# Pipeline inspection drone

**Who needs it and why**
- An inspection firm surveys buried pipelines. A ground generator feeds 2 to 2,000 Hz into the pipe, and crews walk the line with a magnetic sensor frame. That is slow, and impossible over wet or steep ground.
- It wants a battery-powered multirotor drone that carries the sensors low along the line.
- About ten a year, for its own survey crews.

**What it must do**
- Hover for 30 minutes with full payload and land with 15% charge.
- Carry its instruments and 2.5 kg more.
- Give full thrust of at least 1.7 times its full weight, for gusts.
- Measure at eight or more three-axis points, spread at least 0.9 m across the track and 100 mm along it.
- Take our computer (84 x 110 x 40 mm), methane detector (84 x 70 x 110 mm, 0.55 kg) and laser range finder (50 x 30 x 30 mm). The last two look straight down.
- Find its heading from two satellite antennas at least 0.5 m apart.
- Land under control after any one motor or its controller fails.

**Limits**
- Take-off mass of 25 kg with everything aboard, the limit of its flight class.
- 2.5 m over the propeller tips, for cleared pipeline strips.
- Packed for a van: 1.3 m long, 0.75 m wide, 1.35 m high.
- One person packs it and changes batteries by hand, without tools.
- Level landings at 3 g.
- Air up to 40 °C, light rain, mud.

**Cost**
- Aim: €25,000 to build, without instruments. Any tooling must be paid for by the first ten.

---

## What the brief comes down to

At 25 kg the drone weighs 245 N. I size hover at 63 N an arm on four arms, 3% above that, and full thrust at 120 N an arm. A level 3 g landing puts 25 x 9.81 x 3 / 4 = 184 N on each of four legs. The sensors want to be low, wide and far from motor currents.

## Surviving a dead motor within 2.5 m

| Layout, 712 mm propellers | Span over tips | One motor lost |
|---|---|---|
| Four single rotors | 2.21 m | One corner has no lift |
| Eight in a flat ring, 50 mm between tips | 2.70 m | Lands |
| Four coaxial pairs | 2.21 m | Its partner still lifts that corner |

The ring is too wide. The coaxial pairs win, at a price: two rotors sharing one stream need up to 1.41 times the ideal power of two apart.

Each pair turns in opposite directions. The two control buses are crossed from arm to arm, so either bus alone keeps one rotor on every arm, two of each hand.

## Drives

| | Needed | Available |
|---|---|---|
| Hover torque, 2,760 rpm | 1.24 N m | 1.4 N m rated |
| Full-thrust torque, 3,800 rpm | 1.24 x (3,800 / 2,760)² = 2.35 N m | 2.8 N m peak |
| Phase current at full thrust | 2.35 / 0.0955 = 25 A | 60 A controller |

Direct-drive outrunners need no gearbox. Each runs on two 6902 bearings with a spacer between their inner rings. Vanes in the bells move cooling air through the pod, and each controller lies flat on its aluminium mount, which takes its heat.

A blade of 48 g pulls outward with about 1.3 kN at full speed. A stainless sleeve seated in both hub plates takes it, and the blade folds on that sleeve.

## Packing into a van

Arms that come off would put the motor plugs in the mud at every job. Arms that fold down don't fit: the hinge is 450 mm above the floor, and the pod reaches 467 mm beyond it. So they fold up, by 105 degrees, and rest past upright on a stop.

Thrust tries to fold the arm, with 120 N x 422 mm = 51 N m at the hinge. A threaded sleeve over the split works as a union nut. Its cone resists about 25 mm below the pin, so it carries at least 2 kN. It leaves its thread in six turns by hand.

The stub tube, 28 mm outside and 25 inside, sees 120 x 510 / 785 = 78 MPa at the outer clamp.

## Batteries at the sides

Energy in hover settles the cells: 24 of 3.7 V and 22 Ah give 1,954 Wh. One pack would hold 7.7 kg of cells on one handle, and would take the instruments' place under the body. Two packs hold 3.84 kg of cells each and stand at the body's sides. They drop down T-rails onto a plug and a seat on the landing gear, and a sprung bolt locks them. Either fits either side.

## Sensors low, clear of the rotors

The array lies across the skids, between the rotor discs, 84 mm outside them in plan. Ten sensor boards sit in a sealed core, the outer ones 1,096 mm apart. Two lobes give a second row 111 mm from the first. The nearest motor magnets are about 560 mm from a sensor.

The core is PVC foam with bonded ASA pegs for the threads, about 0.14 kg in all; solid ASA would weigh 1.0 kg. The glass-epoxy skins carry the bending: 306 mm beyond the rails, the tips sag about 0.1 mm at 3 g.

The instrument box hangs between body and array. The range finder looks down in front of the array and the methane detector behind it; this sets them 280 mm apart and leads to a box 370 mm long. Plastic masts carry the satellite antennas 614 mm apart.

## Making ten a year without moulds

A moulded carbon shell would need tools that ten aircraft must pay for. I use flat plates, straight tubes and printed nylon instead.

| Pieces | Material | Process and what it asks |
|---|---|---|
| Body plates, tray, shelf, array skins | Laminate; carbon-epoxy for body plates, glass-epoxy for the rest | Routed: flat outlines, inside corners relieved or rounded |
| Arm, leg, brace and skid tubes | Laminate, carbon-epoxy stock | Sawn and drilled in a jig: straight, square ends |
| Walls, docks, battery cases, tees, masts, box, cover | PA12 | Sintered: 0.2 to 0.4 mm play a side; the box is split to fit the printer |
| Fold fork and tongue, hub bases | Aluminium 7075 | Turned or milled |
| Lock sleeves, clamps, pods, mounts, bells | Aluminium 6061 | Turned or milled |
| Hub caps | Aluminium 6061 | Laser-cut, seats reamed |
| Shafts, pivot sleeves | Stainless steel 303 | Turned |
| Array core | PVC foam | Routed, edges painted |
| Array pegs and gland ring | ASA | Turned, threads tapped |
| Lamp lenses | Tinted resin | Printed |

Motor kits, controllers, blades, cells, bearings, connectors and avionics are bought. Rivets are A4 stainless steel, because aluminium would corrode against the tubes' carbon.

## Wiring

Every arm's leads run inside its tubes, with 40 mm of slack in waves for the fold. A silicone clamp in the stub tube keeps the fold from pulling on the plugs. Each controller has its own 30 A fuse. Battery leads end in M5 lugs for plus and M4 for minus, so they can't be swapped. The array's cable ends in one M12 connector.

## Assembly and service

Motors are built on their mounts, then two close each pod. The landing gear is screwed to the lower plate, then the arms slide into dowelled clamps on it before the top plate closes the body. Instrument box, docks and masts follow, then the array, propellers and batteries. The box comes off by eight side screws; the array is replaced whole, because it is sealed and calibrated.

## Check against the brief

| Target | Verdict |
|---|---|
| 30 min hover, 15% left | To be tested: 0.85 x 1,954 Wh / 3,300 W = 30.2 min, almost no margin, and air at 40 °C takes about 4% more power than at 15 °C, which uses up the 3% of spare thrust in the 3,300 W; any shortfall must be made good by less mass |
| Instruments plus 2.5 kg | Missed within 25 kg: by estimate 2.0 kg remain, though the drives are sized for 2.5 kg |
| 25 kg take-off | Missed with the full extra payload: a piece-by-piece estimate gives 22.4 kg and the leads add about 0.6 kg, over half of it in the motors' 12 m, so 22.4 + 0.6 + 2.5 = 25.5 kg. Even the 22.5 kg aimed at would leave no margin. Before release at least 0.5 kg must come off, plus what the catches below add; weighing the pieces must show where it can go |
| Thrust 1.7 times weight | To be tested, also on a nearly empty battery: 480 / 245 = 1.96 as sized |
| Sensor points and spread | Met: ten for the eight asked, 1,096 mm across for 900, 111 mm along for 100 |
| 2 to 2,000 Hz signal | To be tested beside running motors and battery leads |
| Given instruments, view down | Met: all three are drawn at the given sizes, and the nearer opening clears the array by 17 mm in plan |
| Antennas 0.5 m apart | Met: 614 mm |
| One motor or controller lost | To be tested: at full load the partner must give about 61 N alone |
| 2.5 m span | Met: 2.21 m |
| Packed size | Met by the folded drone: 1.16 x 0.66 x 0.91 m, within 1.3 x 0.75 x 1.35 m. The transport case isn't in the model yet, and has 45 mm a side for its walls and padding |
| By hand, no tools | To be tested: nothing needs a tool, but the sleeves want about 4 N m on a 39 mm grip, and one person must lift about 14 kg without batteries and extra payload |
| 3 g landing | To be tested: legs see 46 MPa at the upper bolt hole; printed tees, and the instrument shelf loaded at its middle, are unproven |
| 40 °C | To be tested: windings are estimated at 100 °C |
| Rain and mud | To be tested: seams are sealed, but the lower bells and the instrument box's floor have air openings |
| €25,000 | Not shown: pieces and drilling jigs need quotes for ten aircraft before release; mould-free pieces, stock tubes and bought motor kits serve it |

Weak spots that stay open:
- The array stands only 35 mm above the floor, and its screw heads 23 mm, so it needs level ground. In mud the skids may sink that deep: the firm has yet to say how soft its landing places are, and soft ones need wider skids or a higher array.
- Folded arms have no lock, and outside the transport case a tilt could drop one on the handler. So a 2 m webbing strap with a hand buckle ties the four tubes together just below the pods, inside the outer blades, before the drone is lifted or tilted. It stays in the case during flight, so it isn't drawn. Its hold on a tilted drone must be proven first.
- The sleeve's preload of about 0.6 kN is below its working load, even the 1.1 kN of hover, so wear at the split and stiffness at full thrust need a test. A sleeve that shakes loose lets its arm fold in flight, and only the O-ring's drag resists that: the need for a sure lock is missed. Before release each needs a hand-worked catch against unscrewing, proven in the same test. Its shape has to be worked out, to hold at whatever angle the sleeve seats and to clear the sleeve's 33 mm of travel.
- The clamp screws beside the array are non-magnetic; their nuts and the tees' cross bolts must be checked with a magnet, and any that it pulls changed for A4 ones.

The model doesn't have these changes yet: it still has the excess weight, and lacks the sleeves' catches.

design.py (build123d, millimetres) builds the pieces and their assembly, and ends with product, the parts list, where each made piece names the folder of its shop programs. Its other words: bodies: what moves as one, the first standing still; joins: how the copies of a body hold; joints: a tree, each at 0 in the pose drawn; after: joints that move first; holds_by: the pair that keeps a setting, or hand, or load; stops: copies that meet at the end of a range; springs: their two ends; cables: drawn only; order: each copy with the way it comes from, and how far; show: about six seconds of the product at work; comes_out: pulls right out; yearly: how many are made in a year; spec: the ratings, loads, sizes and flows of such a product; drives: what moves each axis; tools: tool points with their payload; balances: it walks, flies, swims or balances. Part 1 of 4:

FILE: design.py
"""Coaxial eight-rotor pipeline inspection drone with folding arms and a magnetic sensor array."""

import math

from build123d import *

# x runs along the array and y along the skids. Holes are listed as (diameter, places).


def polar(radius, angle):
    return radius * math.cos(math.radians(angle)), radius * math.sin(math.radians(angle))


def both_sides(*places):
    return [(side * x, y) for side in (1, -1) for x, y in places]


def all_corners(*places):
    return [(x, end * y) for x, y in both_sides(*places) for end in (1, -1)]


# Holes and plays
M3_CLEAR, M4_CLEAR, M5_CLEAR = 3.4, 4.5, 5.5
BOARD_HOLE = 3.2
CLINCH_HOLE = 4.2  # press-in nut M3
INSERT_D, INSERT_L = 4, 6  # heat-set insert M3
PILOT_22, PILOT_29, PILOT_35 = 1.7, 2.3, 2.8  # thread-forming screws in PA12
PILOT_LENS = 1.9  # the 2.2 screw in the brittle lens
BOND = 0.1  # glue gap on a diameter
PRESS = 0.045
PLAY, SLIDE = 0.2, 0.4  # a side, between sintered pieces that stay and that slide
LEAD = 0.4  # lead-in chamfers

# Centre body
DECK, BODY_H, PLATE = 460, 38, 2.5
BELLY = DECK - BODY_H
FLOOR, CEILING = BELLY + PLATE, DECK - PLATE
ROOM = CEILING - FLOOR
BODY_HALF, BODY_FLAT, WALL, BAY_WALL = 218, 150, 2.5, 6
BOSS_D, PEG_D, RIM_ROW = 8, 4, 209
END_BOSSES = [(x, RIM_ROW) for x in range(-100, 101, 50)]
CORNER_BOSSES = [(145, RIM_ROW), (RIM_ROW, 145)]
BAY_BOSS, DOCK_BOSS = (RIM_ROW, 123), (141, 87)
SILL_BOSSES = END_BOSSES[::2]  # the end walls are screwed from below too, and slide out to reach the radios
SILL_SCREWS = [(x, end * y) for x, y in SILL_BOSSES for end in (1, -1)]
RIM_SCREWS = [(x, end * y) for x, y in END_BOSSES for end in (1, -1)] + all_corners(*CORNER_BOSSES, BAY_BOSS)
STANDOFFS = both_sides((72, -173), (80, -72), (40, -107), (100, 162)) + [(0, 117)]
STANDOFF_D, STANDOFF_TAP = 6, 8
HATCH = (86, 150, 8)  # opening under the cover: width, length, corner radius
ARMING_X, ARMING_D, ARMING_DEPTH, ARMING_TRAVEL = 25, 12, 23, 1.5  # push button in the rear wall

# Arms: places are radii from the centre of the body
ARM_ANGLES = (45, 135, 225, 315)
ARM_Z = DECK - BODY_H / 2
ARM_D, ARM_BORE = 28, 25
STUB_START, FOLD_AT, POD_AT = 150, 328, 750
CLAMPS_AT, CLAMP_W, CLAMP_T, CLAMP_PITCH, CLAMP_GAP = (165, 234), 54, 12, 42, 1
CLAMP_BORE, KEY_PLAY, KEY_HOLE = ARM_D + 0.05, 0.05, 3.1  # a dowel locates each clamp on the lower plate
KEY_TOPS = (ARM_BORE / 2 + 0.1, ARM_D / 2 + 0.2)  # under the arm's axis: the inner dowel stands in the stub tube's notch
SOCKET_D = 31
RIVET_D, RIVET_HOLE, RIVET_HEAD, RIVET_SUNK = 2.4, 2.5, 4.2, 0.2
RIVET_ANGLES = (0, 90, 180, 270)

# Fold: x from the split, along the arm
FORK_END, FORK_SEAT, FORK_RIVETS = -47, -17, -27
TONGUE_END, TONGUE_SEAT, TONGUE_RIVETS = 44, 14, 26
FORK_SEAM, TONGUE_SEAM, SEAM_W, SEAM_DEPTH = -34, 33, 0.8, 0.3
SLEEVE_FROM, SLEEVE_TO, SLEEVE_D = -20, 19, 39
FLUTES, FLUTE_D, FLUTE_DEPTH = 10, 16, 0.8
COLLAR_D, SLEEVE_PLAY, LIP_PLAY, TAPER_FROM, TAPER_TO = 33.4, 0.1, 0.2, -19, -17
LOCK_THREAD, LOCK_PITCH, LOCK_L, LOCK_CHAMFER, RELIEF_D, RELIEF_W = 35, 1, 6, 0.8, 35.2, 3
LOCK_TRAVEL = 33
FOLD_ANGLE = 105  # past upright, so that its weight keeps a folded arm on the stop, also on a slope of 10 degrees
PIN_D, PIN_L, PIN_Z, BUSH_D, BUSH_L = 5, 20, 8.5, 7, 5
PIN_M6, PIN_SEAT = PIN_D + 0.01, PIN_D - 0.02  # the ISO 8734 pin as ground, and its reamed press seat in the fork
LUG_L, LUG_FREE, LUG_LOW, LUG_CONE, LUG_PLAY, LUG_R = 5, 10, 3.8, 3, 0.1, 2
SWING = COLLAR_D / 2 - PIN_Z  # from the pin to the back of the tongue's lug, and to the slot's floor that stops it
WAY_D, WAY_Z, WAY_R = 14, -5, 1.5  # cable way, with rounded mouths
GROOVE_X, GROOVE_W, GROOVE_D = -15.5, 2, 31  # for the O-ring 31 x 1.5
SEAL_LEAD_L, SEAL_LEAD_ANGLE = 1.5, 20  # leads the sleeve's bore onto the O-ring
TUBE_SEAT_D = ARM_D + BOND
BUNDLE_D, GRIP_L = 10.8, 10  # cable clamp in the stub tube
WAVE_FROM, WAVE_STEP, WAVE_H, WAVES = 378, 26, 6.5, 12  # 40 mm of slack in the arm tube

# Pod: x outward from the rotor axis, z from the arm's axis
POD_D, POD_H, POD_BORE, POD_R = 90, 40, 86, 4
POD_MOUTH, POD_RIVETS, POD_SEAT, POD_STEP, POD_BOSS, POD_DOWEL = -71, -64, -44, -41, -28, -34
FLARE_FROM, FLARE_TO, FLARE_D = -51, -45, 33  # the socket's blend into the pod is a turned cone
POD_BOSS_W, POD_WAY, DOWEL_D, DOWEL_L = 36, 22, 3, 6
POD_SCREWS = (52, 128, 232, 308)
PAD_AT, PAD_W, SINK_D, SINK_AT = 40, 12, 9, 44.7
WINDOW_W, WINDOW_H, WINDOW_R, PANES = 42, 14, 2, 3
LIGHT_BOARD, LIGHT_X, LIGHT_HOLE, LIGHT_HOLES = (42, 20, 1.6), 34, 2.4, [(-17.5, 0), (17.5, 0)]
MOUNT_T, MOUNT_VENT, MOUNT_VENTS_AT = 3, 14, 33.5
MOUNT_VENTS = [polar(MOUNT_VENTS_AT, a) for a in (15, 90, 135, 195, 270, 335)]
MOUNT_LOW = POD_H / 2 - MOUNT_T
EAR_ANGLES, EAR_T, EAR_W, EAR_LOW = POD_SCREWS[::2], 7, 10, -5
ESC, ESC_X, ESC_TOP, ESC_SCREW_Y = (30, 44, 10), 7, 12, 18.5
ESC_SCREWS, ESC_FACE = [(ESC_X, s * ESC_SCREW_Y) for s in (1, -1)], ESC_X - ESC[0] / 2
LAND_R, LAND_BORE, LAND_RECESS, LAND_FLOOR = 12, 8, 21, 13.5  # the controller lies flat on a land of the mount
DRIVE_PLUG, DRIVE_PLUG_IN = (16, 16, 6), 4  # XT30 (2+2): supply and CAN

# Motor, 100 rpm/V: z as for the pod
MOTOR_Z = POD_H / 2
MOTOR_BOLTS = [polar(20, a) for a in range(45, 360, 90)]
BEARING_BORE, BEARING_D, BEARING_W = 15, 28, 7  # 6902
BEARING_SEAT = BEARING_D - 0.01  # the middle of M7; the aluminium seat eases as it warms
BASE_LOW, BASE_TOP, BASE_PILOT, BASE_FLANGE, BASE_D, BASE_RIB = 17.5, 36, 31, 49, 47, 25
RIB_LOW, RIB_TOP = BASE_LOW + BEARING_W, BASE_TOP - BEARING_W  # between the bearings
STATOR_D, STATOR_Z, STATOR_H, SLOTS, POLES = 81, 25, 10, 36, 42
RING_D, RING_H, RING_IRON, AIR_GAP = 87, 12, 1.4, 0.3
BELL_LOW, BELL_TOP, BELL_WEB, BELL_EDGE, BELL_ROOM = 21, 42, 2, 1.2, 84
VANES, VANE_T, VANE_LOW, VANE_R = 6, 1.5, 38, 3.5
INLET_D, INLETS = 10, [polar(24, a) for a in (60, 120, 240, 300)]  # in the lower bells' undersides
HUB_D, HUB_LOW, HUB_NOSE, SEAT_Z = 31, 37, 18.5, 42.5
SPIGOT_D, SPIGOT_H, SHAFT_SHORT, SHAFT_HOLLOW, SHAFT_TAP = 17, 2.5, 0.3, 10, 10
RETAINER_D, RETAINER_T, SPACER_BORE = 19, 3, 15.1

# Propellers
HUB_BOLTS = [polar(11.5, a) for a in range(45, 360, 90)]
BLADE_AT, ROOT_D, ROOT_T = 30.5, 24, 6
HUB_WAIST, HUB_W, HUB_END_R, HUB_BASE_T, HUB_CAP_T = 14, 30, 10, 7, 2.5
HUB_SLOT_L, HUB_SLOT_W, HUB_SLOT_Y = 38, 7, 7.5
PIVOT_D, PIVOT_PLAY, PIVOT_END_D, PIVOT_END_L, PIVOT_BORE = 8, 0.05, 6, 1.5, 4.1
WASHER, END_PLAY = (8.2, 19, 0.5), 0.1  # bore, outside, thickness
PIVOT_L = ROOT_T + 2 * WASHER[2] + END_PLAY
PIVOT_Z = SEAT_Z + HUB_BASE_T
BLADE_Z = PIVOT_Z + PIVOT_L / 2
BLADE_SWING = {"Upper blade": [-121, 123], "Lower blade": [-121, 125]}  # until the blade's neck meets a hub screw
UPPER_POSE, LOWER_POSE = 30, -65
# radius, leading edge y and z, trailing edge y and z, thickness, camber
BLADE = [(36, -11.5, 0, 11.5, 0, 5.6, 0), (48, -12.5, 0, 12, 0, 5.8, 0), (62, -14, 1, 13.5, -1, 5.8, 0.3), (77, -16, 2, 18, -3, 5.5, 0.8),
         (96, -17, 3, 30, -7, 5.4, 1.8), (120, -17, 3, 43, -11, 5.4, 3), (150, -17, 3, 49, -12, 5.2, 3.4), (185, -17, 2.5, 45, -10, 4.6, 3),
         (225, -16.5, 2, 35, -7, 3.8, 2.4), (265, -16, 2, 26, -4.5, 3.1, 1.8), (308, -15, 1.5, 18, -2.8, 2.5, 1.2), (351, -13.5, 1, 11, -1.5, 2, 0.6)]
# the turned tip: radius, drop, turn, leading and trailing edge y, thickness
WINGLET = [(354, -1.5, 45, -12, 11.5, 1.9), (355.2, -5, 80, -7.5, 11.5, 1.6), (356, -16, 85, 5, 10, 1)]

# Landing gear
GEAR_D, GEAR_BORE = 26, 23
SKID_X, SKID_Z, SKID_L, LEG_Y, SPLAY = 298, 16, 660, 125, 20
CAP_D, CAP_COLLAR, CAP_BORE, CAP_L, CAP_END = 32, 30, GEAR_D - 0.8, 40, 4
TEE_D, TEE_L, TEE_H, TEE_SEAT, TEE_FLATS = 31, 40, 39, 14.5, 35
TEE_EAR_Y, TEE_EAR_Z, TEE_EAR_T, TEE_EAR_R, TEE_SLIT = 20, 31, 11, 6, 1.2
LEG_L, BRACE_Z = 410, 250
LEG_RISE = math.cos(math.radians(SPLAY))
LEG_TOP, BRACE_AT = (BELLY - SKID_Z) / LEG_RISE, (BRACE_Z - SKID_Z) / LEG_RISE  # along the leg
LEG_TOP_X, BRACE_X = (SKID_X - s * math.sin(math.radians(SPLAY)) for s in (LEG_TOP, BRACE_AT))
FOOT_D, FOOT_NECK, FOOT_T, FOOT_L, FOOT_BOLT, FOOT_WAY = 50, 30, 11, 36, 26, 22  # leg socket
FOOT_SEAT = LEG_TOP - TEE_SEAT - LEG_L
FOOT_SCREWS, FOOT_DRILLED = all_corners((9, 17.5)), 16

# Batteries: x and y as for the body, z from the deck
PACK_IN, PACK_OUT, PACK_HALF, PACK_LOW, PACK_TOP, PACK_WALL, PACK_LID = 146, 253, 77, -188, 50, 2, 3
HOOD_IN, HOOD_OUT, HOOD_HALF, HOOD_TOP = 96, 180, 38, 62
SHOULDER_OUT, SHOULDER_H, RIDGE_Y, RIDGE_R, LIP_L, LIP_R = 193, 2, 42, 4, 24, 2.5
HANDLE_X, HANDLE_W, HANDLE_L, HANDLE_H, HANDLE_T, HANDLE_BOLT_Y, HANDLE_GRIP = 201, 22, 112, 50, 15, 47, 28.5
BAY_PLAY, SIDE_PLAY, BAY_FLARE = 0.5, 1.5, 3
RAIL_Y, RAIL_NECK, RAIL_HEAD, RAIL_STEP, RAIL_TOP = 55, 7, 12, 2.5, 8  # T-rails
RAIL_DROP, RAIL_BACK, RAIL_POINT, RAIL_RAMP = 85, 14, 6, 14  # they run on under the body, on a back, and are pointed on top
RIB_W, RIB_T = 18, 10  # behind the rails' grooves
PACK_INSET, PACK_BOSS = 6.5, 10
PACK_SCREWS = [(x, y) for x in (PACK_IN + PACK_INSET, PACK_OUT - PACK_INSET) for y in (PACK_INSET - PACK_HALF, PACK_HALF - PACK_INSET)]
SEAT_PLAY = 1  # the seat on the leg brace may stand this much high or low, and latch and plug still meet
CELLS, CELL, CELL_X, TAB_H = 12, (88, 10.5, 175), 202, 10
CELL_Z, STACK_HALF = PACK_LOW + PACK_LID, CELLS * CELL[1] / 2
CELL_PLAY, KERB_T, KERB_H = 0.5, 1.5, 12
FOAM, TOP_FOAM, FOAM_SQUEEZE, TOP_FOAM_Y = (76, 140, 8), (60, 8, 5), 1, 61  # soft foam as cut, with room for the cells to swell by 5%
SIDE_RIBS, SIDE_RIB_PITCH, SIDE_RIB_T = 7, 22, 5  # they keep the side walls flat
BMS, BMS_Z = (84, 130, 10), CELL_Z + CELL[2] + TAB_H
PLUG_X, PLUG, PLUG_Z, PLUG_SCREW_Y, PLUG_EAR, PLUG_SLOT = 120, (20, 40, 22), 9, 26, 3, (16, 36, 6)
JACK, JACK_FLANGE, JACK_MOUTH, JACK_SCREW_Y, BLADE_H = (25, 45, 20), (31, 65), 12, 28, 10
JACK_Z = PLUG_Z + PLUG[2] + SEAT_PLAY - JACK_MOUTH
BULKHEAD_Z = JACK_Z + PLUG_EAR  # closes the hood round the socket
PLUS_Y, SIGNAL_PINS = 12, all_corners((4, 3))  # minus lies opposite; the pins are CAN high and low, enable and its return
FOOT_EDGE = (0.8, 3)  # the case's lower edge, inward and upward
DOCK_T, DOCK_IN, DOCK_HALF, DOCK_RIM = 5, 88, 48, 85
DOCK_SCREWS = [(94, 43), (94, -43), (187, -89)]
LATCH_X, LATCH_W, LATCH_H, LATCH_BITE, LATCH_RAMP, LATCH_TRAVEL, LATCH_BACK = 168, 12, 10, 3.5, 4.5, 5, 104
KNOB_Y, KNOB_T, KNOB_TOP, LATCH_ROOF = 97, 4, 22, 14
SPRING_D, SPRING_WIRE, SPRING_SEAT, SPRING_L, SPRING_FREE = 4.5, 0.5, 96, 14, 18
SEAT_HALF, SEAT_IN, SEAT_LOW, SEAT_T, SEAT_BOLT_Y, SEAT_PAD = 64, 170, 220, 3, 32, (70, 120, 3)
SEAT_RIB_IN, SEAT_RIB_T, SEAT_SUNK = 195, 12, 5
PACK_LIFT = 205

# Masts: the one at +x, z from the deck
MAST_Y, MAST_W, MAST_T, MAST_X, MAST_FOOT = 110, 48, 28, 173, (147, 204, 6)
MAST_EAR = (196, 140)  # behind the post
MAST_SCREWS = [(155, 96), (155, 126), MAST_EAR]
HEAD_IN, HEAD_OUT, HEAD_LOW, HEAD_TOP, MAST_WALL = 231, 331, 102, 130, 2
HEAD_SCREWS, HEAD_SCREW_Z = (257, 292), 119
ANTENNA_X, ANTENNA_D, ANTENNA_H, SMA_D = 307, 26, 56, 6.35  # SMA bulkhead thread 1/4-36
SMA_NUT = (8, 1.6)  # across flats, height
COAX_AT, COAX_HOLE = (188, MAST_Y), 14

# Cover
COVER_FLANGE, COVER_SIDES, COVER_CROWN = (102, 174, 5), (93, 159, 16), (62, 126, 31)  # width, length, height
COVER_SCREWS, COVER_WALL = both_sides((55, 0)), 2
GASKET, GASKET_W, GASKET_T, GASKET_SUNK = (95.5, 163.5, 4), 3, 3, 2  # its middle line: width, length, corner radius

# Avionics
POWER_BOARD, POSTS, SPACER_L, PILLAR_L, DAMPER_L = (116, 124, 2), all_corners((28, 52)), 8, 15, 8
POWER_Z = FLOOR + SPACER_L
TRAY, TRAY_Z = (68, 116, 2), POWER_Z + POWER_BOARD[2] + PILLAR_L + DAMPER_L
AUTOPILOT = (44, 84, 14)
DRIVE_SOCKETS, DRIVE_POLES, DRIVE_MOUTH = [(43, 21), (43, 39)], 5, 14  # XT30: the two of the arm at 45 degrees, the pitch of their poles, their length
BATTERY_TERMINAL, TERMINAL_H = (33, 8), 7  # plus of the right dock; minus lies across the x axis, and the left dock's are turned by 180 degrees
SIGNAL_PLUGS, DATA_PLUG, AUTOPILOT_PLUG, FRONT_ROW, REAR_ROW = [(20, 30), (20, 22), (20, 14)], (20, 0), 44, -56, 56
PAYLOAD_PLUG, RADIO_PLUG, REGULATOR_PLUG, REAR_PLUG = 6, 18, 43, 15
REGULATOR, REGULATORS_AT = (44, 26, 12), both_sides((28, -135))
RADIO, RADIOS_AT = (50, 26, 11), both_sides((32, -170))
LINKS_AT, WHIP_D, WHIP_L = both_sides((80, -140)), 10, 55  # the radios' antennas hang under the lower plate, in the plastic box
RECEIVER, RECEIVER_AT = (70, 48, 14), (0, 155)
PASS_AT, PASS_D = (0, -84), 20

# Payload box: z from its underside
BOX_W, BOX_L, BOX_H, BOX_WALL, BOX_LAP = 244, 370, 198, 1.8, 6  # in two halves that fit the printer
BOX_RIM, EAR_DROP, EAR_SIZE = 12, 14, 10  # the rim stays on the body; the box is screwed to its ears from the sides
BOX_Z = BELLY - BOX_RIM - BOX_H
HANGERS, SHELF_SCREWS = all_corners((116, 40), (116, 170)), all_corners((105, 30), (105, 165))
SHELF, SHELF_Z = (228, 350, 2), 10
COMPUTER, COMPUTER_AT = (84, 110, 40), (-58, -65)
SUPPLY, SUPPLY_AT = (60, 90, 25), (62, -70)
MODEM, MODEM_AT, MODEM_SMA, SMA_L = (46, 70, 16), (68, 40), (0, 22), 5
RANGER, RANGER_AT, RANGER_EYE = (50, 30, 30), (0, -145), 24
SNIFFER, SNIFFER_AT, SNIFFER_EYE = (84, 70, 110), (0, 135), 50
LOGGER, LOGGER_AT = (70, 100, 1.6), (-62, 46)
LOGGER_HOLES, LOGGER_POWER, LOGGER_DATA, LOGGER_CHAINS = all_corners((30, 45)), (15, -42), (-10, -42), [(28, 2), (28, 18)]
UNIT_INSET = 6  # a bought unit's two tapped holes, from its ends

# Sensor array
ARRAY_L, ARRAY_W, ARRAY_Y, ARRAY_R, ARRAY_Z, CORE_T, SKIN_T = 1156, 68, 56, 22, 35, 18, 1
LOBE_X, LOBE_END, LOBE_ROOT_R = 268, -90, 34
SENSOR, SENSOR_HOLES, SENSOR_SEAT, SEAT_ROOF = (50, 30, 1.6), all_corners((21, 11)), (53, 33, 3), 7
SENSOR_PLUG = (5.5, -11.5)  # two side-entry sockets on one long edge
END_SENSORS = both_sides((548, ARRAY_Y), (LOBE_X, -55))
MID_SENSORS = both_sides((410, ARRAY_Y), (LOBE_X, ARRAY_Y), (110, ARRAY_Y))
SENSOR_SCREWS = [(x + u, y + v) for x, y in END_SENSORS for u, v in SENSOR_HOLES] + [(x + u, y + v) for x, y in MID_SENSORS for u, v in SENSOR_HOLES[::3]]
CELLS_AT, CELL_WINDOW = both_sides((479, ARRAY_Y), (339, ARRAY_Y), (189, ARRAY_Y), (49, ARRAY_Y)), (54, 58, 6)
CHANNEL_W, CHANNEL_DEPTH, CHANNEL_Y, WITNESS_D = 12, 10, 34, 5
GLAND_AT, GLAND_D = (0, ARRAY_Y), 12  # M12 x 1.5
SENSOR_PEG_D, RAIL_PEG_D, GLAND_RING_D = 8, 10, 20  # solid plastic for the threads in the foam core
M12_NOSE, M12_PLUG_AT, M12_PLUG_L = 14, 5, 43  # the array's connector under the box, IEC 61076-2-101
RAIL_SCREWS, RAIL_IN, RAIL_OUT, RAIL_H, EYE_T, EYE_R = [(272, -81), (272, 81)], 262, 286, 8, 4, 4.5

UP = (Align.CENTER, Align.CENTER, Align.MIN)
DOWN = (Align.CENTER, Align.CENTER, Align.MAX)
TO_X, TO_Y, FLIP = Rot(0, 90, 0), Rot(-90, 0, 0), Rot(180, 0, 0)
SIDES = [Rot(0, 0, 0), Rot(0, 0, 180)]
ARMS = [Pos(0, 0, ARM_Z) * Rot(0, 0, a) for a in ARM_ANGLES]
GEAR = Pos(SKID_X, 0, SKID_Z) * Rot(0, -SPLAY, 0)  # z runs up the legs


def spots(frames, places):
    """Where places of the given frames lie in plan."""
    return [tuple((frame * Pos(*place)).position)[:2] for frame in frames for place in places]


def unit_screws(size, at=(0, 0)):
    """The two mounting holes of a bought unit, on its longer axis."""
    reach = max(size[:2]) / 2 - UNIT_INSET
    return [(at[0] + s * reach, at[1]) if size[0] > size[1] else (at[0], at[1] + s * reach) for s in (1, -1)]


CLAMP_SCREWS = spots(ARMS, [(r, s * CLAMP_PITCH / 2) for r in CLAMPS_AT for s in (1, -1)])
CLAMP_DOWELS = spots(ARMS, [(r, 0) for r in CLAMPS_AT])
LEG_SCREWS = spots([side * Pos(LEG_TOP_X, end * LEG_Y) for side in SIDES for end in (1, -1)], FOOT_SCREWS)
CLINCH_NUTS = COVER_SCREWS + both_sides(*DOCK_SCREWS, *MAST_SCREWS)
BODY_UNIT_SCREWS = [p for size, places in ((REGULATOR, REGULATORS_AT), (RADIO, RADIOS_AT), (RECEIVER, [RECEIVER_AT])) for at in places for p in unit_screws(size, at)]
SHELF_UNITS = [(COMPUTER, COMPUTER_AT), (SUPPLY, SUPPLY_AT), (MODEM, MODEM_AT), (RANGER, RANGER_AT), (SNIFFER, SNIFFER_AT)]
SHELF_UNIT_SCREWS = [p for size, at in SHELF_UNITS for p in unit_screws(size, at)]
LOGGER_POSTS = spots([Pos(*LOGGER_AT)], LOGGER_HOLES)
TOP_HOLES = [(M3_CLEAR, RIM_SCREWS + all_corners(DOCK_BOSS) + STANDOFFS), (CLINCH_HOLE, CLINCH_NUTS), (M4_CLEAR, CLAMP_SCREWS), (COAX_HOLE, both_sides(COAX_AT))]
LOWER_HOLES = [(M3_CLEAR, STANDOFFS + POSTS + BODY_UNIT_SCREWS + SILL_SCREWS), (PEG_D + PLAY, all_corners(*CORNER_BOSSES, BAY_BOSS, DOCK_BOSS) + HANGERS),
               (M4_CLEAR, CLAMP_SCREWS + LEG_SCREWS), (KEY_HOLE, CLAMP_DOWELS), (SMA_D + 0.15, LINKS_AT), (PASS_D, [PASS_AT])]
SHELF_HOLES = [(M3_CLEAR, SHELF_SCREWS + SHELF_UNIT_SCREWS + LOGGER_POSTS), (RANGER_EYE, [RANGER_AT, GLAND_AT]), (SNIFFER_EYE, [SNIFFER_AT])]
TOP_SKIN_HOLES = [(WITNESS_D, SENSOR_SCREWS[:4 * len(END_SENSORS)]), (GLAND_D + PLAY, [GLAND_AT])]
LOWER_SKIN_HOLES = [(M4_CLEAR, both_sides(*RAIL_SCREWS))]
CORE_HOLES = [(SENSOR_PEG_D + BOND, SENSOR_SCREWS), (RAIL_PEG_D + BOND, both_sides(*RAIL_SCREWS))]
NOTCH_X, NOTCH_Y = PACK_IN - BAY_PLAY, PACK_HALF + SIDE_PLAY


# Features that several pieces share

def profile(points, plane=Plane.XY):
    with BuildSketch(plane) as sketch:
        Polygon(*(points if sum(a[0] * b[1] - b[0] * a[1] for a, b in zip(points, [*points[1:], points[0]])) > 0 else points[::-1]), align=None)
    return sketch.sketch


def turned(outside, inside=None):
    """Half section about Z from (diameter, z) pairs, both rising."""
    inside = inside or [(0, outside[0][1]), (0, outside[-1][1])]
    return profile([(d / 2, z) for d, z in outside + inside[::-1]], Plane.XZ)


def turned_x(outside, inside=None):
    """The same about X."""
    inside = inside or [(0, outside[0][1]), (0, outside[-1][1])]
    return profile([(x, d / 2) for d, x in outside + inside[::-1]])


def block(xs, ys, zs, radius=0, along=Axis.Z):
    """A box between limits, with the edges along one axis rounded."""
    with BuildPart() as box:
        with Locations(tuple(sum(limits) / 2 for limits in (xs, ys, zs))):
            Box(*(abs(b - a) for a, b in (xs, ys, zs)))
        if radius:
            fillet(box.edges().filter_by(along) if along else box.edges(), radius)
    return box.part


def rods(d, places, low, high, plane=Plane.XY):
    """Bosses or holes of one diameter between two heights."""
    with BuildPart() as pins:
        with BuildSketch(plane.offset(low)):
            with Locations(*places):
                Circle(d / 2)
        extrude(amount=high - low)
    return pins.part


def span(half):
    return -half, half


def pierced(outline, holes, windows=()):
    """A plate's sketch, less its holes and its rounded windows ((width, length, radius), places)."""
    with BuildSketch() as sketch:
        add(outline)
        for d, places in holes:
            with Locations(*places):
                Circle(d / 2, mode=Mode.SUBTRACT)
        for size, places in windows:
            with Locations(*places):
                RectangleRounded(*size, mode=Mode.SUBTRACT)
    return sketch.sketch


def rounded(width, length, radius):
    with BuildSketch() as sketch:
        RectangleRounded(width, length, radius)
    return sketch.sketch


def socket_seam(x):
    """The fine groove round a fold's socket."""
    ends = (x - SEAM_W / 2, x + SEAM_W / 2)
    return turned_x([(SLEEVE_D, end) for end in ends], [(SOCKET_D - 2 * SEAM_DEPTH, end) for end in ends])


def rivet_seats(x):
    """Four rivet holes round a socket, countersunk 90 degrees."""
    top = SOCKET_D / 2 - RIVET_SUNK
    with BuildPart() as seat:
        revolve(turned([(RIVET_HOLE, 10), (RIVET_HOLE, top - (RIVET_HEAD - RIVET_HOLE) / 2), (RIVET_HEAD + 2, top + 1)]), Axis.Z)
    return [Pos(x, 0, 0) * Rot(a, 0, 0) * seat.part for a in RIVET_ANGLES]



def body_outline():
    side = [(BODY_FLAT, -BODY_HALF), (BODY_HALF, -BODY_FLAT), (BODY_HALF, -NOTCH_Y), (NOTCH_X, -NOTCH_Y), (NOTCH_X, NOTCH_Y), (BODY_HALF, NOTCH_Y), (BODY_HALF, BODY_FLAT), (BODY_FLAT, BODY_HALF)]
    with BuildSketch() as outline:
        Polygon(*side, *[(-x, -y) for x, y in side], align=None)
        with Locations(*all_corners((NOTCH_X + 1.4, NOTCH_Y - 1.4))):
            Circle(2.5, mode=Mode.SUBTRACT)  # cutter reliefs in the battery notches
    return outline.sketch


def make_top_plate():
    with BuildPart() as plate:
        extrude(pierced(body_outline(), TOP_HOLES, [(HATCH, [(0, 0)]), (PLUG_SLOT, both_sides((PLUG_X, 0)))]), PLATE)
    return plate.part


def make_lower_plate():
    slots = ((2 * (RAIL_BACK + 2.5), RAIL_HEAD + 2 * SLIDE, 2.5), all_corners((NOTCH_X, RAIL_Y)))  # for the backs of the rails
    with BuildPart() as plate:
        extrude(pierced(body_outline(), LOWER_HOLES, [slots]), PLATE)
    return plate.part


MITRE = WALL * math.tan(math.radians(22.5))


def wall_bosses(places):
    """Screw bosses, each with a peg for the lower plate."""
    with BuildPart() as bosses:
        add(rods(BOSS_D, places, 0, ROOM))
        add(rods(PEG_D, places, PLAY - PLATE, 0))
        chamfer(bosses.edges().group_by(Axis.Z)[0], LEAD)
    return bosses.part


def make_front_wall():
    end = BODY_FLAT - PLAY / 2
    with BuildPart() as wall:
        extrude(profile([(-end, BODY_HALF), (end, BODY_HALF), (end - MITRE, BODY_HALF - WALL), (MITRE - end, BODY_HALF - WALL)]), ROOM)
        for x, y in END_BOSSES:
            add(block((x - 1.5, x + 1.5), (y, BODY_HALF - 1), (0, ROOM)))
        add(rods(BOSS_D, END_BOSSES, 0, ROOM))
        add(rods(PILOT_29, END_BOSSES, ROOM - 9, ROOM), mode=Mode.SUBTRACT)
        add(rods(PILOT_29, SILL_BOSSES, 0, 9), mode=Mode.SUBTRACT)
    return wall.part


def make_rear_wall():
    with BuildPart() as wall:
        add(make_front_wall())
        add(rods(ARMING_D + PLAY, [(ARMING_X, ROOM / 2)], -BODY_HALF, WALL - BODY_HALF, Plane.XZ), mode=Mode.SUBTRACT)
    return wall.part


def make_corner_wall():
    gap = PLAY / 2
    face = [(BODY_FLAT + gap, BODY_HALF - gap), (BODY_FLAT - MITRE + gap, BODY_HALF - WALL - gap)]
    with BuildPart() as wall:
        extrude(profile(face + [(y, x) for x, y in face[::-1]]), ROOM)
        with BuildSketch():
            with Locations(*[Location((x + 3, y + 2) if x < y else (x + 2, y + 3), 34 if x < y else 56) for x, y in CORNER_BOSSES]):
                Rectangle(9.5, 3)
        extrude(amount=ROOM)
        add(wall_bosses(CORNER_BOSSES))
        add(rods(PILOT_29, CORNER_BOSSES, ROOM - 9, ROOM), mode=Mode.SUBTRACT)
        add(rods(ARM_D + 2 * PLAY, [(0, ROOM / 2)], 240, 270, Plane.YZ.rotated((0, 0, 45))), mode=Mode.SUBTRACT)
    return wall.part


def rail_grooves():
    """Section of a battery's two T-grooves."""
    neck, head = RAIL_NECK / 2 + SLIDE, RAIL_HEAD / 2 + SLIDE
    x0, x1, x2 = NOTCH_X, PACK_IN + RAIL_STEP - SLIDE, PACK_IN + RAIL_TOP + SLIDE
    half = [(x0, neck), (x1, neck), (x1, head), (x2, head)]
    with BuildSketch() as grooves:
        with Locations((0, RAIL_Y), (0, -RAIL_Y)):
            add(profile(half + [(x, -y) for x, y in half[::-1]]))
    return grooves.sketch


def t_rail():
    """Its point centres the battery, then the ramps of its wings draw it in."""
    step, face, neck, shoulder = PACK_IN + RAIL_STEP, PACK_IN + RAIL_TOP, RAIL_NECK / 2, ROOM - RAIL_POINT
    with BuildPart() as rail:
        extrude(profile([(-neck, -RAIL_DROP), (neck, -RAIL_DROP), (neck, shoulder), (1, ROOM), (-1, ROOM), (-neck, shoulder)], Plane.YZ.offset(NOTCH_X)), face - NOTCH_X)
        extrude(profile([(face - 2, ROOM), (face, shoulder), (face, ROOM)], Plane.XZ), neck, both=True, mode=Mode.SUBTRACT)
        extrude(profile([(step, -RAIL_DROP), (face, -RAIL_DROP), (face, shoulder), (face - 1, shoulder), (step, shoulder - RAIL_RAMP)], Plane.XZ), RAIL_HEAD / 2, both=True)
        back = [(NOTCH_X - 3, -RAIL_DROP), (NOTCH_X, -RAIL_DROP), (NOTCH_X, ROOM), (NOTCH_X - RAIL_BACK, ROOM), (NOTCH_X - RAIL_BACK, -2 * PLATE)]
        extrude(profile(back, Plane.XZ), RAIL_HEAD / 2, both=True)
    return rail.part


def make_bay_wall():
    end = BODY_FLAT - PLAY / 2
    half = [(NOTCH_X, NOTCH_Y), (BODY_HALF, NOTCH_Y), (BODY_HALF, end), (BODY_HALF - WALL, end - MITRE), (BODY_HALF - WALL, NOTCH_Y + WALL), (NOTCH_X - BAY_WALL, NOTCH_Y + WALL)]
    bosses, rail = [(x, s * y) for x, y in (BAY_BOSS, DOCK_BOSS) for s in (1, -1)], t_rail()
    with BuildPart() as wall:
        extrude(profile(half + [(x, -y) for x, y in half[::-1]]), ROOM)
        with Locations((0, RAIL_Y), (0, -RAIL_Y)):
            add(rail)
        for s in (1, -1):
            add(block((BAY_BOSS[0], BODY_HALF - 1), (s * BAY_BOSS[1] - 1.5, s * BAY_BOSS[1] + 1.5), (0, ROOM)))
            add(block((DOCK_BOSS[0], NOTCH_X), (s * NOTCH_Y, s * DOCK_BOSS[1]), (0, ROOM)))
        add(wall_bosses(bosses))
        add(rods(PILOT_29, bosses, ROOM - 11, ROOM), mode=Mode.SUBTRACT)
    return wall.part


STANDOFF_OUTSIDE = [(STANDOFF_D - 2 * LEAD, 0), (STANDOFF_D, LEAD), (STANDOFF_D, ROOM - LEAD), (STANDOFF_D - 2 * LEAD, ROOM)]


def make_standoff():
    bore = [(3, 0), (3, STANDOFF_TAP), (2.5, STANDOFF_TAP), (2.5, ROOM - STANDOFF_TAP), (3, ROOM - STANDOFF_TAP), (3, ROOM)]
    with BuildPart() as post:
        revolve(turned(STANDOFF_OUTSIDE, bore), Axis.Z)
    return post.part


def clamp_outline():
    with BuildSketch() as outline:
        Rectangle(CLAMP_W, ROOM)
        chamfer(outline.vertices(), 1)
    return outline.sketch


CLAMP_HOLES = both_sides((CLAMP_PITCH / 2, 0))


def make_tube_clamp():
    """Stands between the plates, with y up. The screws from the deck draw its slit shut on the stub tube."""
    with BuildPart() as clamp:
        extrude(clamp_outline(), CLAMP_T / 2, both=True)
        Cylinder(CLAMP_BORE / 2, CLAMP_T, mode=Mode.SUBTRACT)
        chamfer(clamp.edges().filter_by(GeomType.CIRCLE), LEAD)
        add(block((0, CLAMP_W), span(CLAMP_GAP / 2), span(CLAMP_T)), mode=Mode.SUBTRACT)
        add(rods(M4_CLEAR, CLAMP_HOLES, -ROOM, 0, Plane.XZ), mode=Mode.SUBTRACT)
        add(rods(4, CLAMP_HOLES, 0, ROOM, Plane.XZ), mode=Mode.SUBTRACT)
        add(rods(DOWEL_D, [(0, 0)], 0, ROOM, Plane.XZ), mode=Mode.SUBTRACT)
    return clamp.part


def gasket_band(width):
    w, l, r = GASKET
    return pierced(rounded(w + width, l + width, r + width / 2), [], [((w - width, l - width, r - width / 2), [(0, 0)])])


def make_cover_gasket():
    """Closed-cell EPDM foam, which the cover squeezes by a third."""
    with BuildPart() as gasket:
        extrude(gasket_band(GASKET_W), GASKET_T)
    return gasket.part


def make_cover():
    (width, length, thick), wall = COVER_FLANGE, COVER_WALL

    def roof(inset):
        with BuildPart() as shell:
            for (w, l, z), corner in ((COVER_SIDES, 1.5), (COVER_CROWN, 7)):
                with BuildSketch(Plane.XY.offset(z - inset * (corner / 7))) as level:
                    Rectangle(w - 2 * inset, l - 2 * inset)
                    chamfer(level.vertices(), corner)
            loft(ruled=True)
            eaves = shell.faces().sort_by(Axis.Z)[0]
            extrude(eaves, eaves.center().Z)
        return shell.part

    with BuildPart() as cover:
        with BuildSketch() as flange:
            Rectangle(width, length)
            for turn in (0, 180):
                Polygon((width / 2, -22), (width / 2 + 12, -6), (width / 2 + 12, 6), (width / 2, 22), align=None, rotation=turn)
                Polygon((19, length / 2), (9, length / 2 + 12), (-9, length / 2 + 12), (-19, length / 2), align=None, rotation=turn)
            fillet(flange.vertices(), 6)
        extrude(amount=thick)
        chamfer(cover.edges().group_by(Axis.Z)[-1], 0.8)
        add(roof(0))
        add(roof(wall), mode=Mode.SUBTRACT)
        add(rods(M3_CLEAR, COVER_SCREWS, 0, thick), mode=Mode.SUBTRACT)
        extrude(gasket_band(GASKET_W + 2 * SLIDE), GASKET_SUNK, mode=Mode.SUBTRACT)
    return cover.part


def make_autopilot_tray():
    with BuildPart() as tray:
        extrude(pierced(rounded(*TRAY[:2], 6), [(M3_CLEAR, POSTS)]), TRAY[2])
    return tray.part



STUB_L = FOLD_AT + FORK_SEAT - STUB_START
KEY_L = CLAMPS_AT[0] - STUB_START + DOWEL_D / 2
ARM_START = FOLD_AT + TONGUE_SEAT
ARM_L = POD_AT + POD_SEAT - ARM_START
BRACE_L, SKID_TUBE_L = 2 * (LEG_Y - TEE_SEAT), SKID_L - 2 * CAP_END
# outside, bore, length, cross holes: diameter, heights, angles
STUB_TUBE = (ARM_D, ARM_BORE, STUB_L, RIVET_HOLE, [FOLD_AT + FORK_RIVETS - STUB_START], (0, 90))
ARM_TUBE = (ARM_D, ARM_BORE, ARM_L, RIVET_HOLE, [FOLD_AT + TONGUE_RIVETS - ARM_START, POD_AT + POD_RIVETS - ARM_START], (0, 90))
LEG_TUBE = (GEAR_D, GEAR_BORE, LEG_L, M3_CLEAR, [BRACE_AT - TEE_SEAT, LEG_TOP - FOOT_BOLT - TEE_SEAT], (0,))
BRACE_TUBE = (GEAR_D, GEAR_BORE, BRACE_L, M4_CLEAR, [BRACE_L / 2 + s * SEAT_BOLT_Y for s in (-1, 1)], (0,))
SKID_TUBE = (GEAR_D, GEAR_BORE, SKID_TUBE_L, M3_CLEAR, [SKID_TUBE_L / 2 + s * LEG_Y for s in (-1, 1)], (0,))


def drilled_tube(outside, bore, length, hole, heights, angles):
    with BuildPart() as tube:
        with BuildSketch():
            Circle(outside / 2)
            Circle(bore / 2, mode=Mode.SUBTRACT)
        extrude(amount=length)
        for angle in angles:
            add(rods(hole, [(0, z) for z in heights], -outside, outside, Plane.YZ.rotated((0, 0, angle))), mode=Mode.SUBTRACT)
    return tube.part


def make_stub_tube():
    """The notch slides onto the inner clamp's dowel, which sets the arm's length and keeps the rotor axis upright."""
    with BuildPart() as tube:
        add(drilled_tube(*STUB_TUBE))
        with BuildSketch(Plane.YZ):
            SlotOverall(2 * KEY_L, DOWEL_D + KEY_PLAY, rotation=90)
        extrude(amount=ARM_D, mode=Mode.SUBTRACT)
    return tube.part


def make_arm_tube():
    return drilled_tube(*ARM_TUBE)


def make_leg():
    return drilled_tube(*LEG_TUBE)


def make_brace():
    return drilled_tube(*BRACE_TUBE)


def make_skid():
    return drilled_tube(*SKID_TUBE)


# Fold. The sleeve is a union nut: it screws onto the tongue and its cone pulls on the fork's, which draws the split shut.
# 4 N m give 0.6 kN on greased faces; 51 N m of thrust then pass as 2.3 kN of pull in the sleeve and of push on the pin, with no play.

CONE_D, THREAD_FROM, LIP_D, SLEEVE_BORE = COLLAR_D - 2 * LUG_CONE, SLEEVE_TO - LOCK_L, SOCKET_D + LIP_PLAY, COLLAR_D + SLEEVE_PLAY
TAPER = (TAPER_TO - TAPER_FROM) / (COLLAR_D - SOCKET_D)  # length for each mm of diameter
FORK_OUTSIDE = [(SOCKET_D - 2 * LEAD, FORK_END), (SOCKET_D, FORK_END + LEAD), (SOCKET_D, TAPER_FROM), (COLLAR_D, TAPER_TO), (COLLAR_D, 0), (CONE_D, LUG_L)]
FORK_INSIDE = [(TUBE_SEAT_D + 2 * 0.3, FORK_END), (TUBE_SEAT_D, FORK_END + 0.3), (TUBE_SEAT_D, FORK_SEAT), (0, FORK_SEAT), (0, LUG_L)]
TONGUE_OUTSIDE = [(CONE_D, -LUG_L), (COLLAR_D, 0), (COLLAR_D, THREAD_FROM - LOCK_CHAMFER), (LOCK_THREAD, THREAD_FROM), (LOCK_THREAD, SLEEVE_TO - LOCK_CHAMFER),
                  (COLLAR_D, SLEEVE_TO), (SOCKET_D, SLEEVE_TO), (SOCKET_D, TONGUE_END - LEAD), (SOCKET_D - 2 * LEAD, TONGUE_END)]
TONGUE_INSIDE = [(0, -LUG_L), (0, TONGUE_SEAT), (TUBE_SEAT_D, TONGUE_SEAT), (TUBE_SEAT_D, TONGUE_END - 0.3), (TUBE_SEAT_D + 2 * 0.3, TONGUE_END)]
SLEEVE_OUTSIDE = [(SLEEVE_D - 2.4, SLEEVE_FROM), (SLEEVE_D, SLEEVE_FROM + 1.5), (SLEEVE_D, SLEEVE_TO - 0.5), (SLEEVE_D - 1, SLEEVE_TO)]
SEAL_LEAD = [(SLEEVE_BORE, THREAD_FROM - RELIEF_W - SEAL_LEAD_L), (SLEEVE_BORE + 2 * SEAL_LEAD_L * math.tan(math.radians(SEAL_LEAD_ANGLE)), THREAD_FROM - RELIEF_W)]
SLEEVE_INSIDE = [(LIP_D, SLEEVE_FROM), (LIP_D, TAPER_FROM + TAPER * LIP_PLAY), (SLEEVE_BORE, TAPER_TO + TAPER * SLEEVE_PLAY), *SEAL_LEAD,
                 (RELIEF_D, THREAD_FROM - RELIEF_W), (RELIEF_D, THREAD_FROM), (LOCK_THREAD, THREAD_FROM), (LOCK_THREAD, SLEEVE_TO)]
FLUTE_PLACES = [polar((SLEEVE_D + FLUTE_D) / 2 - FLUTE_DEPTH, 360 / FLUTES * k) for k in range(FLUTES)]
SLOT_HALF, SLOT_LOW = BUSH_L + LUG_PLAY, -9.5
SLOT = Pos(0, 0, PIN_Z) * Rot(0, 90 - FOLD_ANGLE, 0)  # the fork's slot leans about the pin


def cable_way(to):
    """From the split to that place, with a rounded mouth."""
    side, r = math.copysign(1, to), WAY_D / 2
    with BuildPart() as way:
        with BuildSketch():
            add(profile([(0, 0), (to, 0), (to, r), (side * WAY_R, r), (side * WAY_R, r + WAY_R), (0, r + WAY_R)]))
            with Locations((side * WAY_R, r + WAY_R)):
                Circle(WAY_R, mode=Mode.SUBTRACT)
        revolve(axis=Axis.X)
    return Pos(0, 0, WAY_Z) * way.part


def make_fold_fork():
    groove = (GROOVE_X, GROOVE_X + GROOVE_W)
    with BuildPart() as fork:
        revolve(turned_x(FORK_OUTSIDE, FORK_INSIDE), Axis.X)
        revolve(turned_x([(SLEEVE_D, x) for x in groove], [(GROOVE_D, x) for x in groove]), Axis.X, mode=Mode.SUBTRACT)
        revolve(socket_seam(FORK_SEAM), Axis.X, mode=Mode.SUBTRACT)
        add(block((0, LUG_L), span(COLLAR_D), (-COLLAR_D, LUG_LOW)), mode=Mode.SUBTRACT)
        add(SLOT * block((-SWING, SWING), span(SLOT_HALF), (SLOT_LOW, COLLAR_D), LUG_R, Axis.X), mode=Mode.SUBTRACT)
        add(cable_way(FORK_SEAT), mode=Mode.SUBTRACT)
        add(rods(PIN_SEAT, [(0, PIN_Z)], -COLLAR_D, COLLAR_D, Plane.XZ), mode=Mode.SUBTRACT)
        add(rivet_seats(FORK_RIVETS), mode=Mode.SUBTRACT)
    return fork.part

def make_fold_tongue():
    with BuildPart() as tongue:
        revolve(turned_x(TONGUE_OUTSIDE, TONGUE_INSIDE), Axis.X)
        revolve(socket_seam(TONGUE_SEAM), Axis.X, mode=Mode.SUBTRACT)
        add(block((-LUG_L, 0), span(COLLAR_D), (-COLLAR_D, LUG_LOW)), mode=Mode.SUBTRACT)
        for side in (1, -1):
            add(block((-LUG_L, LUG_FREE), (side * BUSH_L, side * COLLAR_D), (0, COLLAR_D), LUG_R, Axis.X), mode=Mode.SUBTRACT)
        fillet(tongue.faces().sort_by(Axis.X)[0].edges().sort_by(Axis.Z)[0], WAY_R)  # the leads bend round this edge
        add(cable_way(TONGUE_SEAT), mode=Mode.SUBTRACT)
        add(rods(BUSH_D, [(0, PIN_Z)], -BUSH_L, BUSH_L, Plane.XZ), mode=Mode.SUBTRACT)
        add(rivet_seats(TONGUE_RIVETS), mode=Mode.SUBTRACT)
    return tongue.part


def make_lock_sleeve():
    """Slides out from the stub tube, over the split, and screws onto the tongue until its cone seats on the fork's."""
    with BuildPart() as sleeve:
        revolve(turned_x(SLEEVE_OUTSIDE, SLEEVE_INSIDE), Axis.X)
        add(rods(FLUTE_D, FLUTE_PLACES, SLEEVE_FROM, SLEEVE_TO, Plane.YZ), mode=Mode.SUBTRACT)
    return sleeve.part


# Pod

POD_SOCKET_OUTSIDE = [(SOCKET_D - 2 * LEAD, POD_MOUTH), (SOCKET_D, POD_MOUTH + LEAD), (SOCKET_D, FLARE_FROM), (FLARE_D, FLARE_TO), (FLARE_D, POD_STEP),
                      (ARM_D - 0.05, POD_STEP), (ARM_D - 0.05, POD_BOSS - LEAD), (ARM_D - 0.05 - 2 * LEAD, POD_BOSS)]
POD_SOCKET_INSIDE = [(TUBE_SEAT_D + 2 * 0.3, POD_MOUTH), (TUBE_SEAT_D, POD_MOUTH + 0.3), (TUBE_SEAT_D, POD_SEAT), (POD_WAY, POD_SEAT), (POD_WAY, POD_BOSS)]
POD_OUTSIDE = [(POD_D - 2 * 0.6, -MOTOR_Z), (POD_D, 0.6 - MOTOR_Z), (POD_D, MOTOR_Z - 0.6), (POD_D - 2 * 0.6, MOTOR_Z)]
SINK_DEPTH = (SINK_D - M4_CLEAR) / 2


def make_pod_socket():
    with BuildPart() as socket:
        revolve(turned_x(POD_SOCKET_OUTSIDE, POD_SOCKET_INSIDE), Axis.X)
        add(rivet_seats(POD_RIVETS), mode=Mode.SUBTRACT)
        add(rods(DOWEL_D, [(POD_DOWEL, 0)], 0, ARM_D), mode=Mode.SUBTRACT)
    return socket.part


def pod_room():
    """Inside of the pod between the mounts: round, less four screw pads and the socket's boss."""
    with BuildSketch() as room:
        Circle(POD_BORE / 2)
        for angle in POD_SCREWS:
            Polygon((PAD_AT, PAD_W / 2), (PAD_AT, -PAD_W / 2), (PAD_AT + 4, -PAD_W / 2 - 7), (PAD_AT + 4, PAD_W / 2 + 7), align=None, rotation=angle, mode=Mode.SUBTRACT)
        with Locations((POD_BOSS, 0)):
            Rectangle(30, POD_BOSS_W, align=(Align.MAX, Align.CENTER), mode=Mode.SUBTRACT)
        fillet(room.vertices().filter_by(lambda v: math.hypot(v.X, v.Y) > POD_BORE / 2 - 0.1 and abs(v.Y) > 1), POD_R)
    return room.sketch


def make_pod_housing():
    with BuildPart() as sink:
        revolve(turned_x([(M4_CLEAR, PAD_AT - 1), (M4_CLEAR, SINK_AT - SINK_DEPTH), (SINK_D + 2, SINK_AT + 1)]), Axis.X)
    with BuildPart() as pod:
        revolve(turned(POD_OUTSIDE), Axis.Z)
        for end in (1, -1):
            add(rods(POD_BORE, [(0, 0)], end * MOUNT_LOW, end * MOTOR_Z), mode=Mode.SUBTRACT)
        extrude(pod_room(), MOUNT_LOW, both=True, mode=Mode.SUBTRACT)
        add(rods(ARM_D, [(0, 0)], -POD_D, POD_BOSS, Plane.YZ), mode=Mode.SUBTRACT)
        add(rods(FLARE_D + BOND, [(0, 0)], -POD_D, POD_STEP, Plane.YZ), mode=Mode.SUBTRACT)
        add(block((LIGHT_X, POD_D), span(WINDOW_W / 2), span(WINDOW_H / 2), WINDOW_R, Axis.X), mode=Mode.SUBTRACT)
        add(rods(DOWEL_D, [(POD_DOWEL, 0)], 0, MOUNT_LOW), mode=Mode.SUBTRACT)
        add([Rot(0, 0, a) * sink.part for a in POD_SCREWS], mode=Mode.SUBTRACT)
    return pod.part


def make_lens():
    seat = POD_BORE / 2 - BOND / 2
    with BuildPart() as lens:
        add(block((LIGHT_X, POD_D), span(WINDOW_W / 2 - 0.15), span(WINDOW_H / 2 - 0.15), WINDOW_R, Axis.X))
        Cylinder(POD_D / 2 + 0.3, POD_H, mode=Mode.INTERSECT)
        with BuildPart() as flange:
            add(block((LIGHT_X, POD_D), span(WINDOW_W / 2 + 2), span(WINDOW_H / 2 + 3)))
            Cylinder(seat, POD_H, mode=Mode.INTERSECT)
        Cylinder(seat - 1.8, POD_H, mode=Mode.SUBTRACT)
        add(rods(5, LIGHT_HOLES, LIGHT_X, LIGHT_X + 5.5, Plane.YZ))
        add(rods(PILOT_LENS, LIGHT_HOLES, LIGHT_X, LIGHT_X + 5.5, Plane.YZ), mode=Mode.SUBTRACT)
        with Locations(*[(POD_D / 2, s * WINDOW_W / PANES / 2, 0) for s in (1, -1)]):
            Box(2, 0.8, WINDOW_H, mode=Mode.SUBTRACT)  # grooves between the panes
    return lens.part


def mount_ears():
    with BuildSketch() as ears:
        with Locations(*[Rot(0, 0, a) * Pos(PAD_AT - 0.05 - EAR_T / 2, 0) for a in EAR_ANGLES]):
            RectangleRounded(EAR_T, EAR_W, 1)
    return ears.sketch


MOUNT_D, MOUNT_HOLE = POD_BORE - 0.1, BASE_PILOT + 0.05


def make_motor_mount():
    """Heat-sink paste under the controller and round the rim leads their heat to the pod's wall."""
    with BuildPart() as mount:
        add(rods(MOUNT_D, [(0, 0)], MOUNT_LOW, MOTOR_Z))
        extrude(Pos(0, 0, EAR_LOW) * mount_ears(), MOUNT_LOW - EAR_LOW)
        extrude(Pos(ESC_X, 0, ESC_TOP) * rounded(*ESC[:2], LAND_R), MOUNT_LOW - ESC_TOP)
        for d, places, low, high in ((MOUNT_HOLE, [(0, 0)], MOUNT_LOW, MOTOR_Z), (LAND_RECESS, [(0, 0)], LAND_FLOOR, MOTOR_Z), (LAND_BORE, MOTOR_BOLTS, ESC_TOP, MOUNT_LOW),
                                     (MOUNT_VENT, MOUNT_VENTS, MOUNT_LOW, MOTOR_Z), (M4_CLEAR, MOTOR_BOLTS, MOUNT_LOW, MOTOR_Z), (3, ESC_SCREWS, ESC_TOP, MOTOR_Z)):
            add(rods(d, places, low, high), mode=Mode.SUBTRACT)
        for angle in EAR_ANGLES:
            add(rods(4, [(0, 0)], PAD_AT - EAR_T - 1, PAD_AT, Plane.YZ.rotated((0, 0, angle))), mode=Mode.SUBTRACT)
    return mount.part


# Motor. A drive loses 45 W in hover. Vanes in the bells draw 1.4 l/s in under the pod and blow it out at both bells' rims;
# with the skin in the downwash that is 3.8 W/K, or a rise of 25 K inside the pod and 60 K in the windings.

BASE_OUTSIDE = [(BASE_PILOT - 2 * LEAD, BASE_LOW), (BASE_PILOT, BASE_LOW + LEAD), (BASE_PILOT, MOTOR_Z), (BASE_FLANGE - 2 * LEAD, MOTOR_Z), (BASE_FLANGE, MOTOR_Z + LEAD),
                (BASE_FLANGE, STATOR_Z), (BASE_D - 0.05, STATOR_Z), (BASE_D - 0.05, BASE_TOP - LEAD), (BASE_D - 0.05 - 2 * LEAD, BASE_TOP)]
BASE_INSIDE = [(BEARING_SEAT + 2 * LEAD, BASE_LOW), (BEARING_SEAT, BASE_LOW + LEAD), (BEARING_SEAT, RIB_LOW), (BASE_RIB, RIB_LOW),
               (BASE_RIB, RIB_TOP), (BEARING_SEAT, RIB_TOP), (BEARING_SEAT, BASE_TOP - LEAD), (BEARING_SEAT + 2 * LEAD, BASE_TOP)]
BELL_OUTSIDE = [(POD_D - 2 * LEAD, BELL_LOW), (POD_D, BELL_LOW + LEAD), (POD_D, BELL_TOP - BELL_EDGE), (POD_D - 2 * BELL_EDGE, BELL_TOP), (HUB_D, BELL_TOP), (HUB_D, SEAT_Z)]
BELL_CUP = [(RING_D + 2 * 0.3, BELL_LOW), (RING_D, BELL_LOW + 0.3), (RING_D, BASE_TOP)]
BELL_BORE = [(BEARING_BORE + 2 * 0.3, BASE_TOP), (BEARING_BORE, BASE_TOP + 0.3), (BEARING_BORE, SEAT_Z)]
SHAFT_END, SHAFT_TOP, RETAINER_Z = BASE_LOW + SHAFT_SHORT, SEAT_Z + SPIGOT_H, BASE_LOW - RETAINER_T
SHAFT_OUTSIDE = [(BEARING_BORE - 2 * LEAD, SHAFT_END), (BEARING_BORE, SHAFT_END + LEAD), (BEARING_BORE, BASE_TOP), (BEARING_BORE + PRESS, BASE_TOP + 0.2), (BEARING_BORE + PRESS, SEAT_Z),
                 (SPIGOT_D - 0.04, SEAT_Z), (SPIGOT_D - 0.04, SHAFT_TOP - LEAD), (SPIGOT_D - 0.04 - 2 * LEAD, SHAFT_TOP)]
RETAINER_OUTSIDE = [(RETAINER_D - 2 * LEAD, RETAINER_Z), (RETAINER_D, RETAINER_Z + LEAD), (RETAINER_D, BASE_LOW)]
RETAINER_INSIDE = [(SINK_D, RETAINER_Z), (M4_CLEAR, RETAINER_Z + SINK_DEPTH), (M4_CLEAR, BASE_LOW)]


def make_motor_base():
    with BuildPart() as base:
        revolve(turned(BASE_OUTSIDE, BASE_INSIDE), Axis.Z)
        add(rods(4, MOTOR_BOLTS, MOTOR_Z, BASE_TOP), mode=Mode.SUBTRACT)
    return base.part


def fan_pockets():
    """The spaces between a bell's vanes."""
    with BuildSketch() as pockets:
        Circle(BELL_ROOM / 2)
        Circle(HUB_D / 2, mode=Mode.SUBTRACT)
        with PolarLocations(0, VANES, 180 / VANES):
            Rectangle(BELL_ROOM, VANE_T, align=(Align.MIN, Align.CENTER), mode=Mode.SUBTRACT)
        fillet(pockets.vertices().filter_by(lambda v: abs(v.Y) > 0.1), VANE_R)
    return pockets.sketch


def make_motor_bell():
    """With its shaft and magnet ring it is balanced to G2.5, by putty between the vanes"""
    recess = [(BELL_ROOM, BASE_TOP), (BELL_ROOM, VANE_LOW), (HUB_D, VANE_LOW), (HUB_D, HUB_LOW), (HUB_NOSE, HUB_LOW), (HUB_NOSE, BASE_TOP)]
    with BuildPart() as bell:
        revolve(turned(BELL_OUTSIDE, BELL_CUP + recess + BELL_BORE), Axis.Z)
        extrude(Pos(0, 0, VANE_LOW) * fan_pockets(), BELL_TOP - BELL_WEB - VANE_LOW, mode=Mode.SUBTRACT)
        add(rods(3, HUB_BOLTS, HUB_LOW, SEAT_Z), mode=Mode.SUBTRACT)
    return bell.part


def make_vented_bell():
    """The lower motor's: its holes face the ground, let the cooling air in and drain the pod."""
    with BuildPart() as bell:
        add(make_motor_bell())
        add(rods(INLET_D, INLETS, VANE_LOW, BELL_TOP), mode=Mode.SUBTRACT)
    return bell.part


def make_bearing_spacer():
    """Between the inner rings. It is lapped to suit, 0.02 shorter than the base's rib, so that the retainer preloads the pair"""
    with BuildPart() as spacer:
        revolve(turned([(HUB_NOSE, RIB_LOW), (HUB_NOSE, RIB_TOP)], [(SPACER_BORE, RIB_LOW), (SPACER_BORE, RIB_TOP)]), Axis.Z)
    return spacer.part


def make_motor_shaft():
    bore = [(4, SHAFT_END), (4, SHAFT_END + SHAFT_TAP), (SHAFT_HOLLOW, SHAFT_END + SHAFT_TAP), (SHAFT_HOLLOW, SHAFT_TOP)]
    with BuildPart() as shaft:
        revolve(turned(SHAFT_OUTSIDE, bore), Axis.Z)
    return shaft.part


def make_shaft_retainer():
    with BuildPart() as retainer:
        revolve(turned(RETAINER_OUTSIDE, RETAINER_INSIDE), Axis.Z)
    return retainer.part


TOOTH_W, YOKE_D, SHOE_D = 2.4, 60, 78


def make_stator():
    with BuildPart() as stator:
        with BuildSketch(Plane.XY.offset(STATOR_Z)):
            Circle(YOKE_D / 2)
            with PolarLocations(0, SLOTS):
                Polygon((YOKE_D / 2 - 1, -TOOTH_W / 2), (SHOE_D / 2, -TOOTH_W / 2), (STATOR_D / 2 - 0.1, -2.7), (STATOR_D / 2 - 0.1, 2.7), (SHOE_D / 2, TOOTH_W / 2), (YOKE_D / 2 - 1, TOOTH_W / 2), align=None)
            Circle(BASE_D / 2, mode=Mode.SUBTRACT)
        extrude(amount=STATOR_H)
    return stator.part
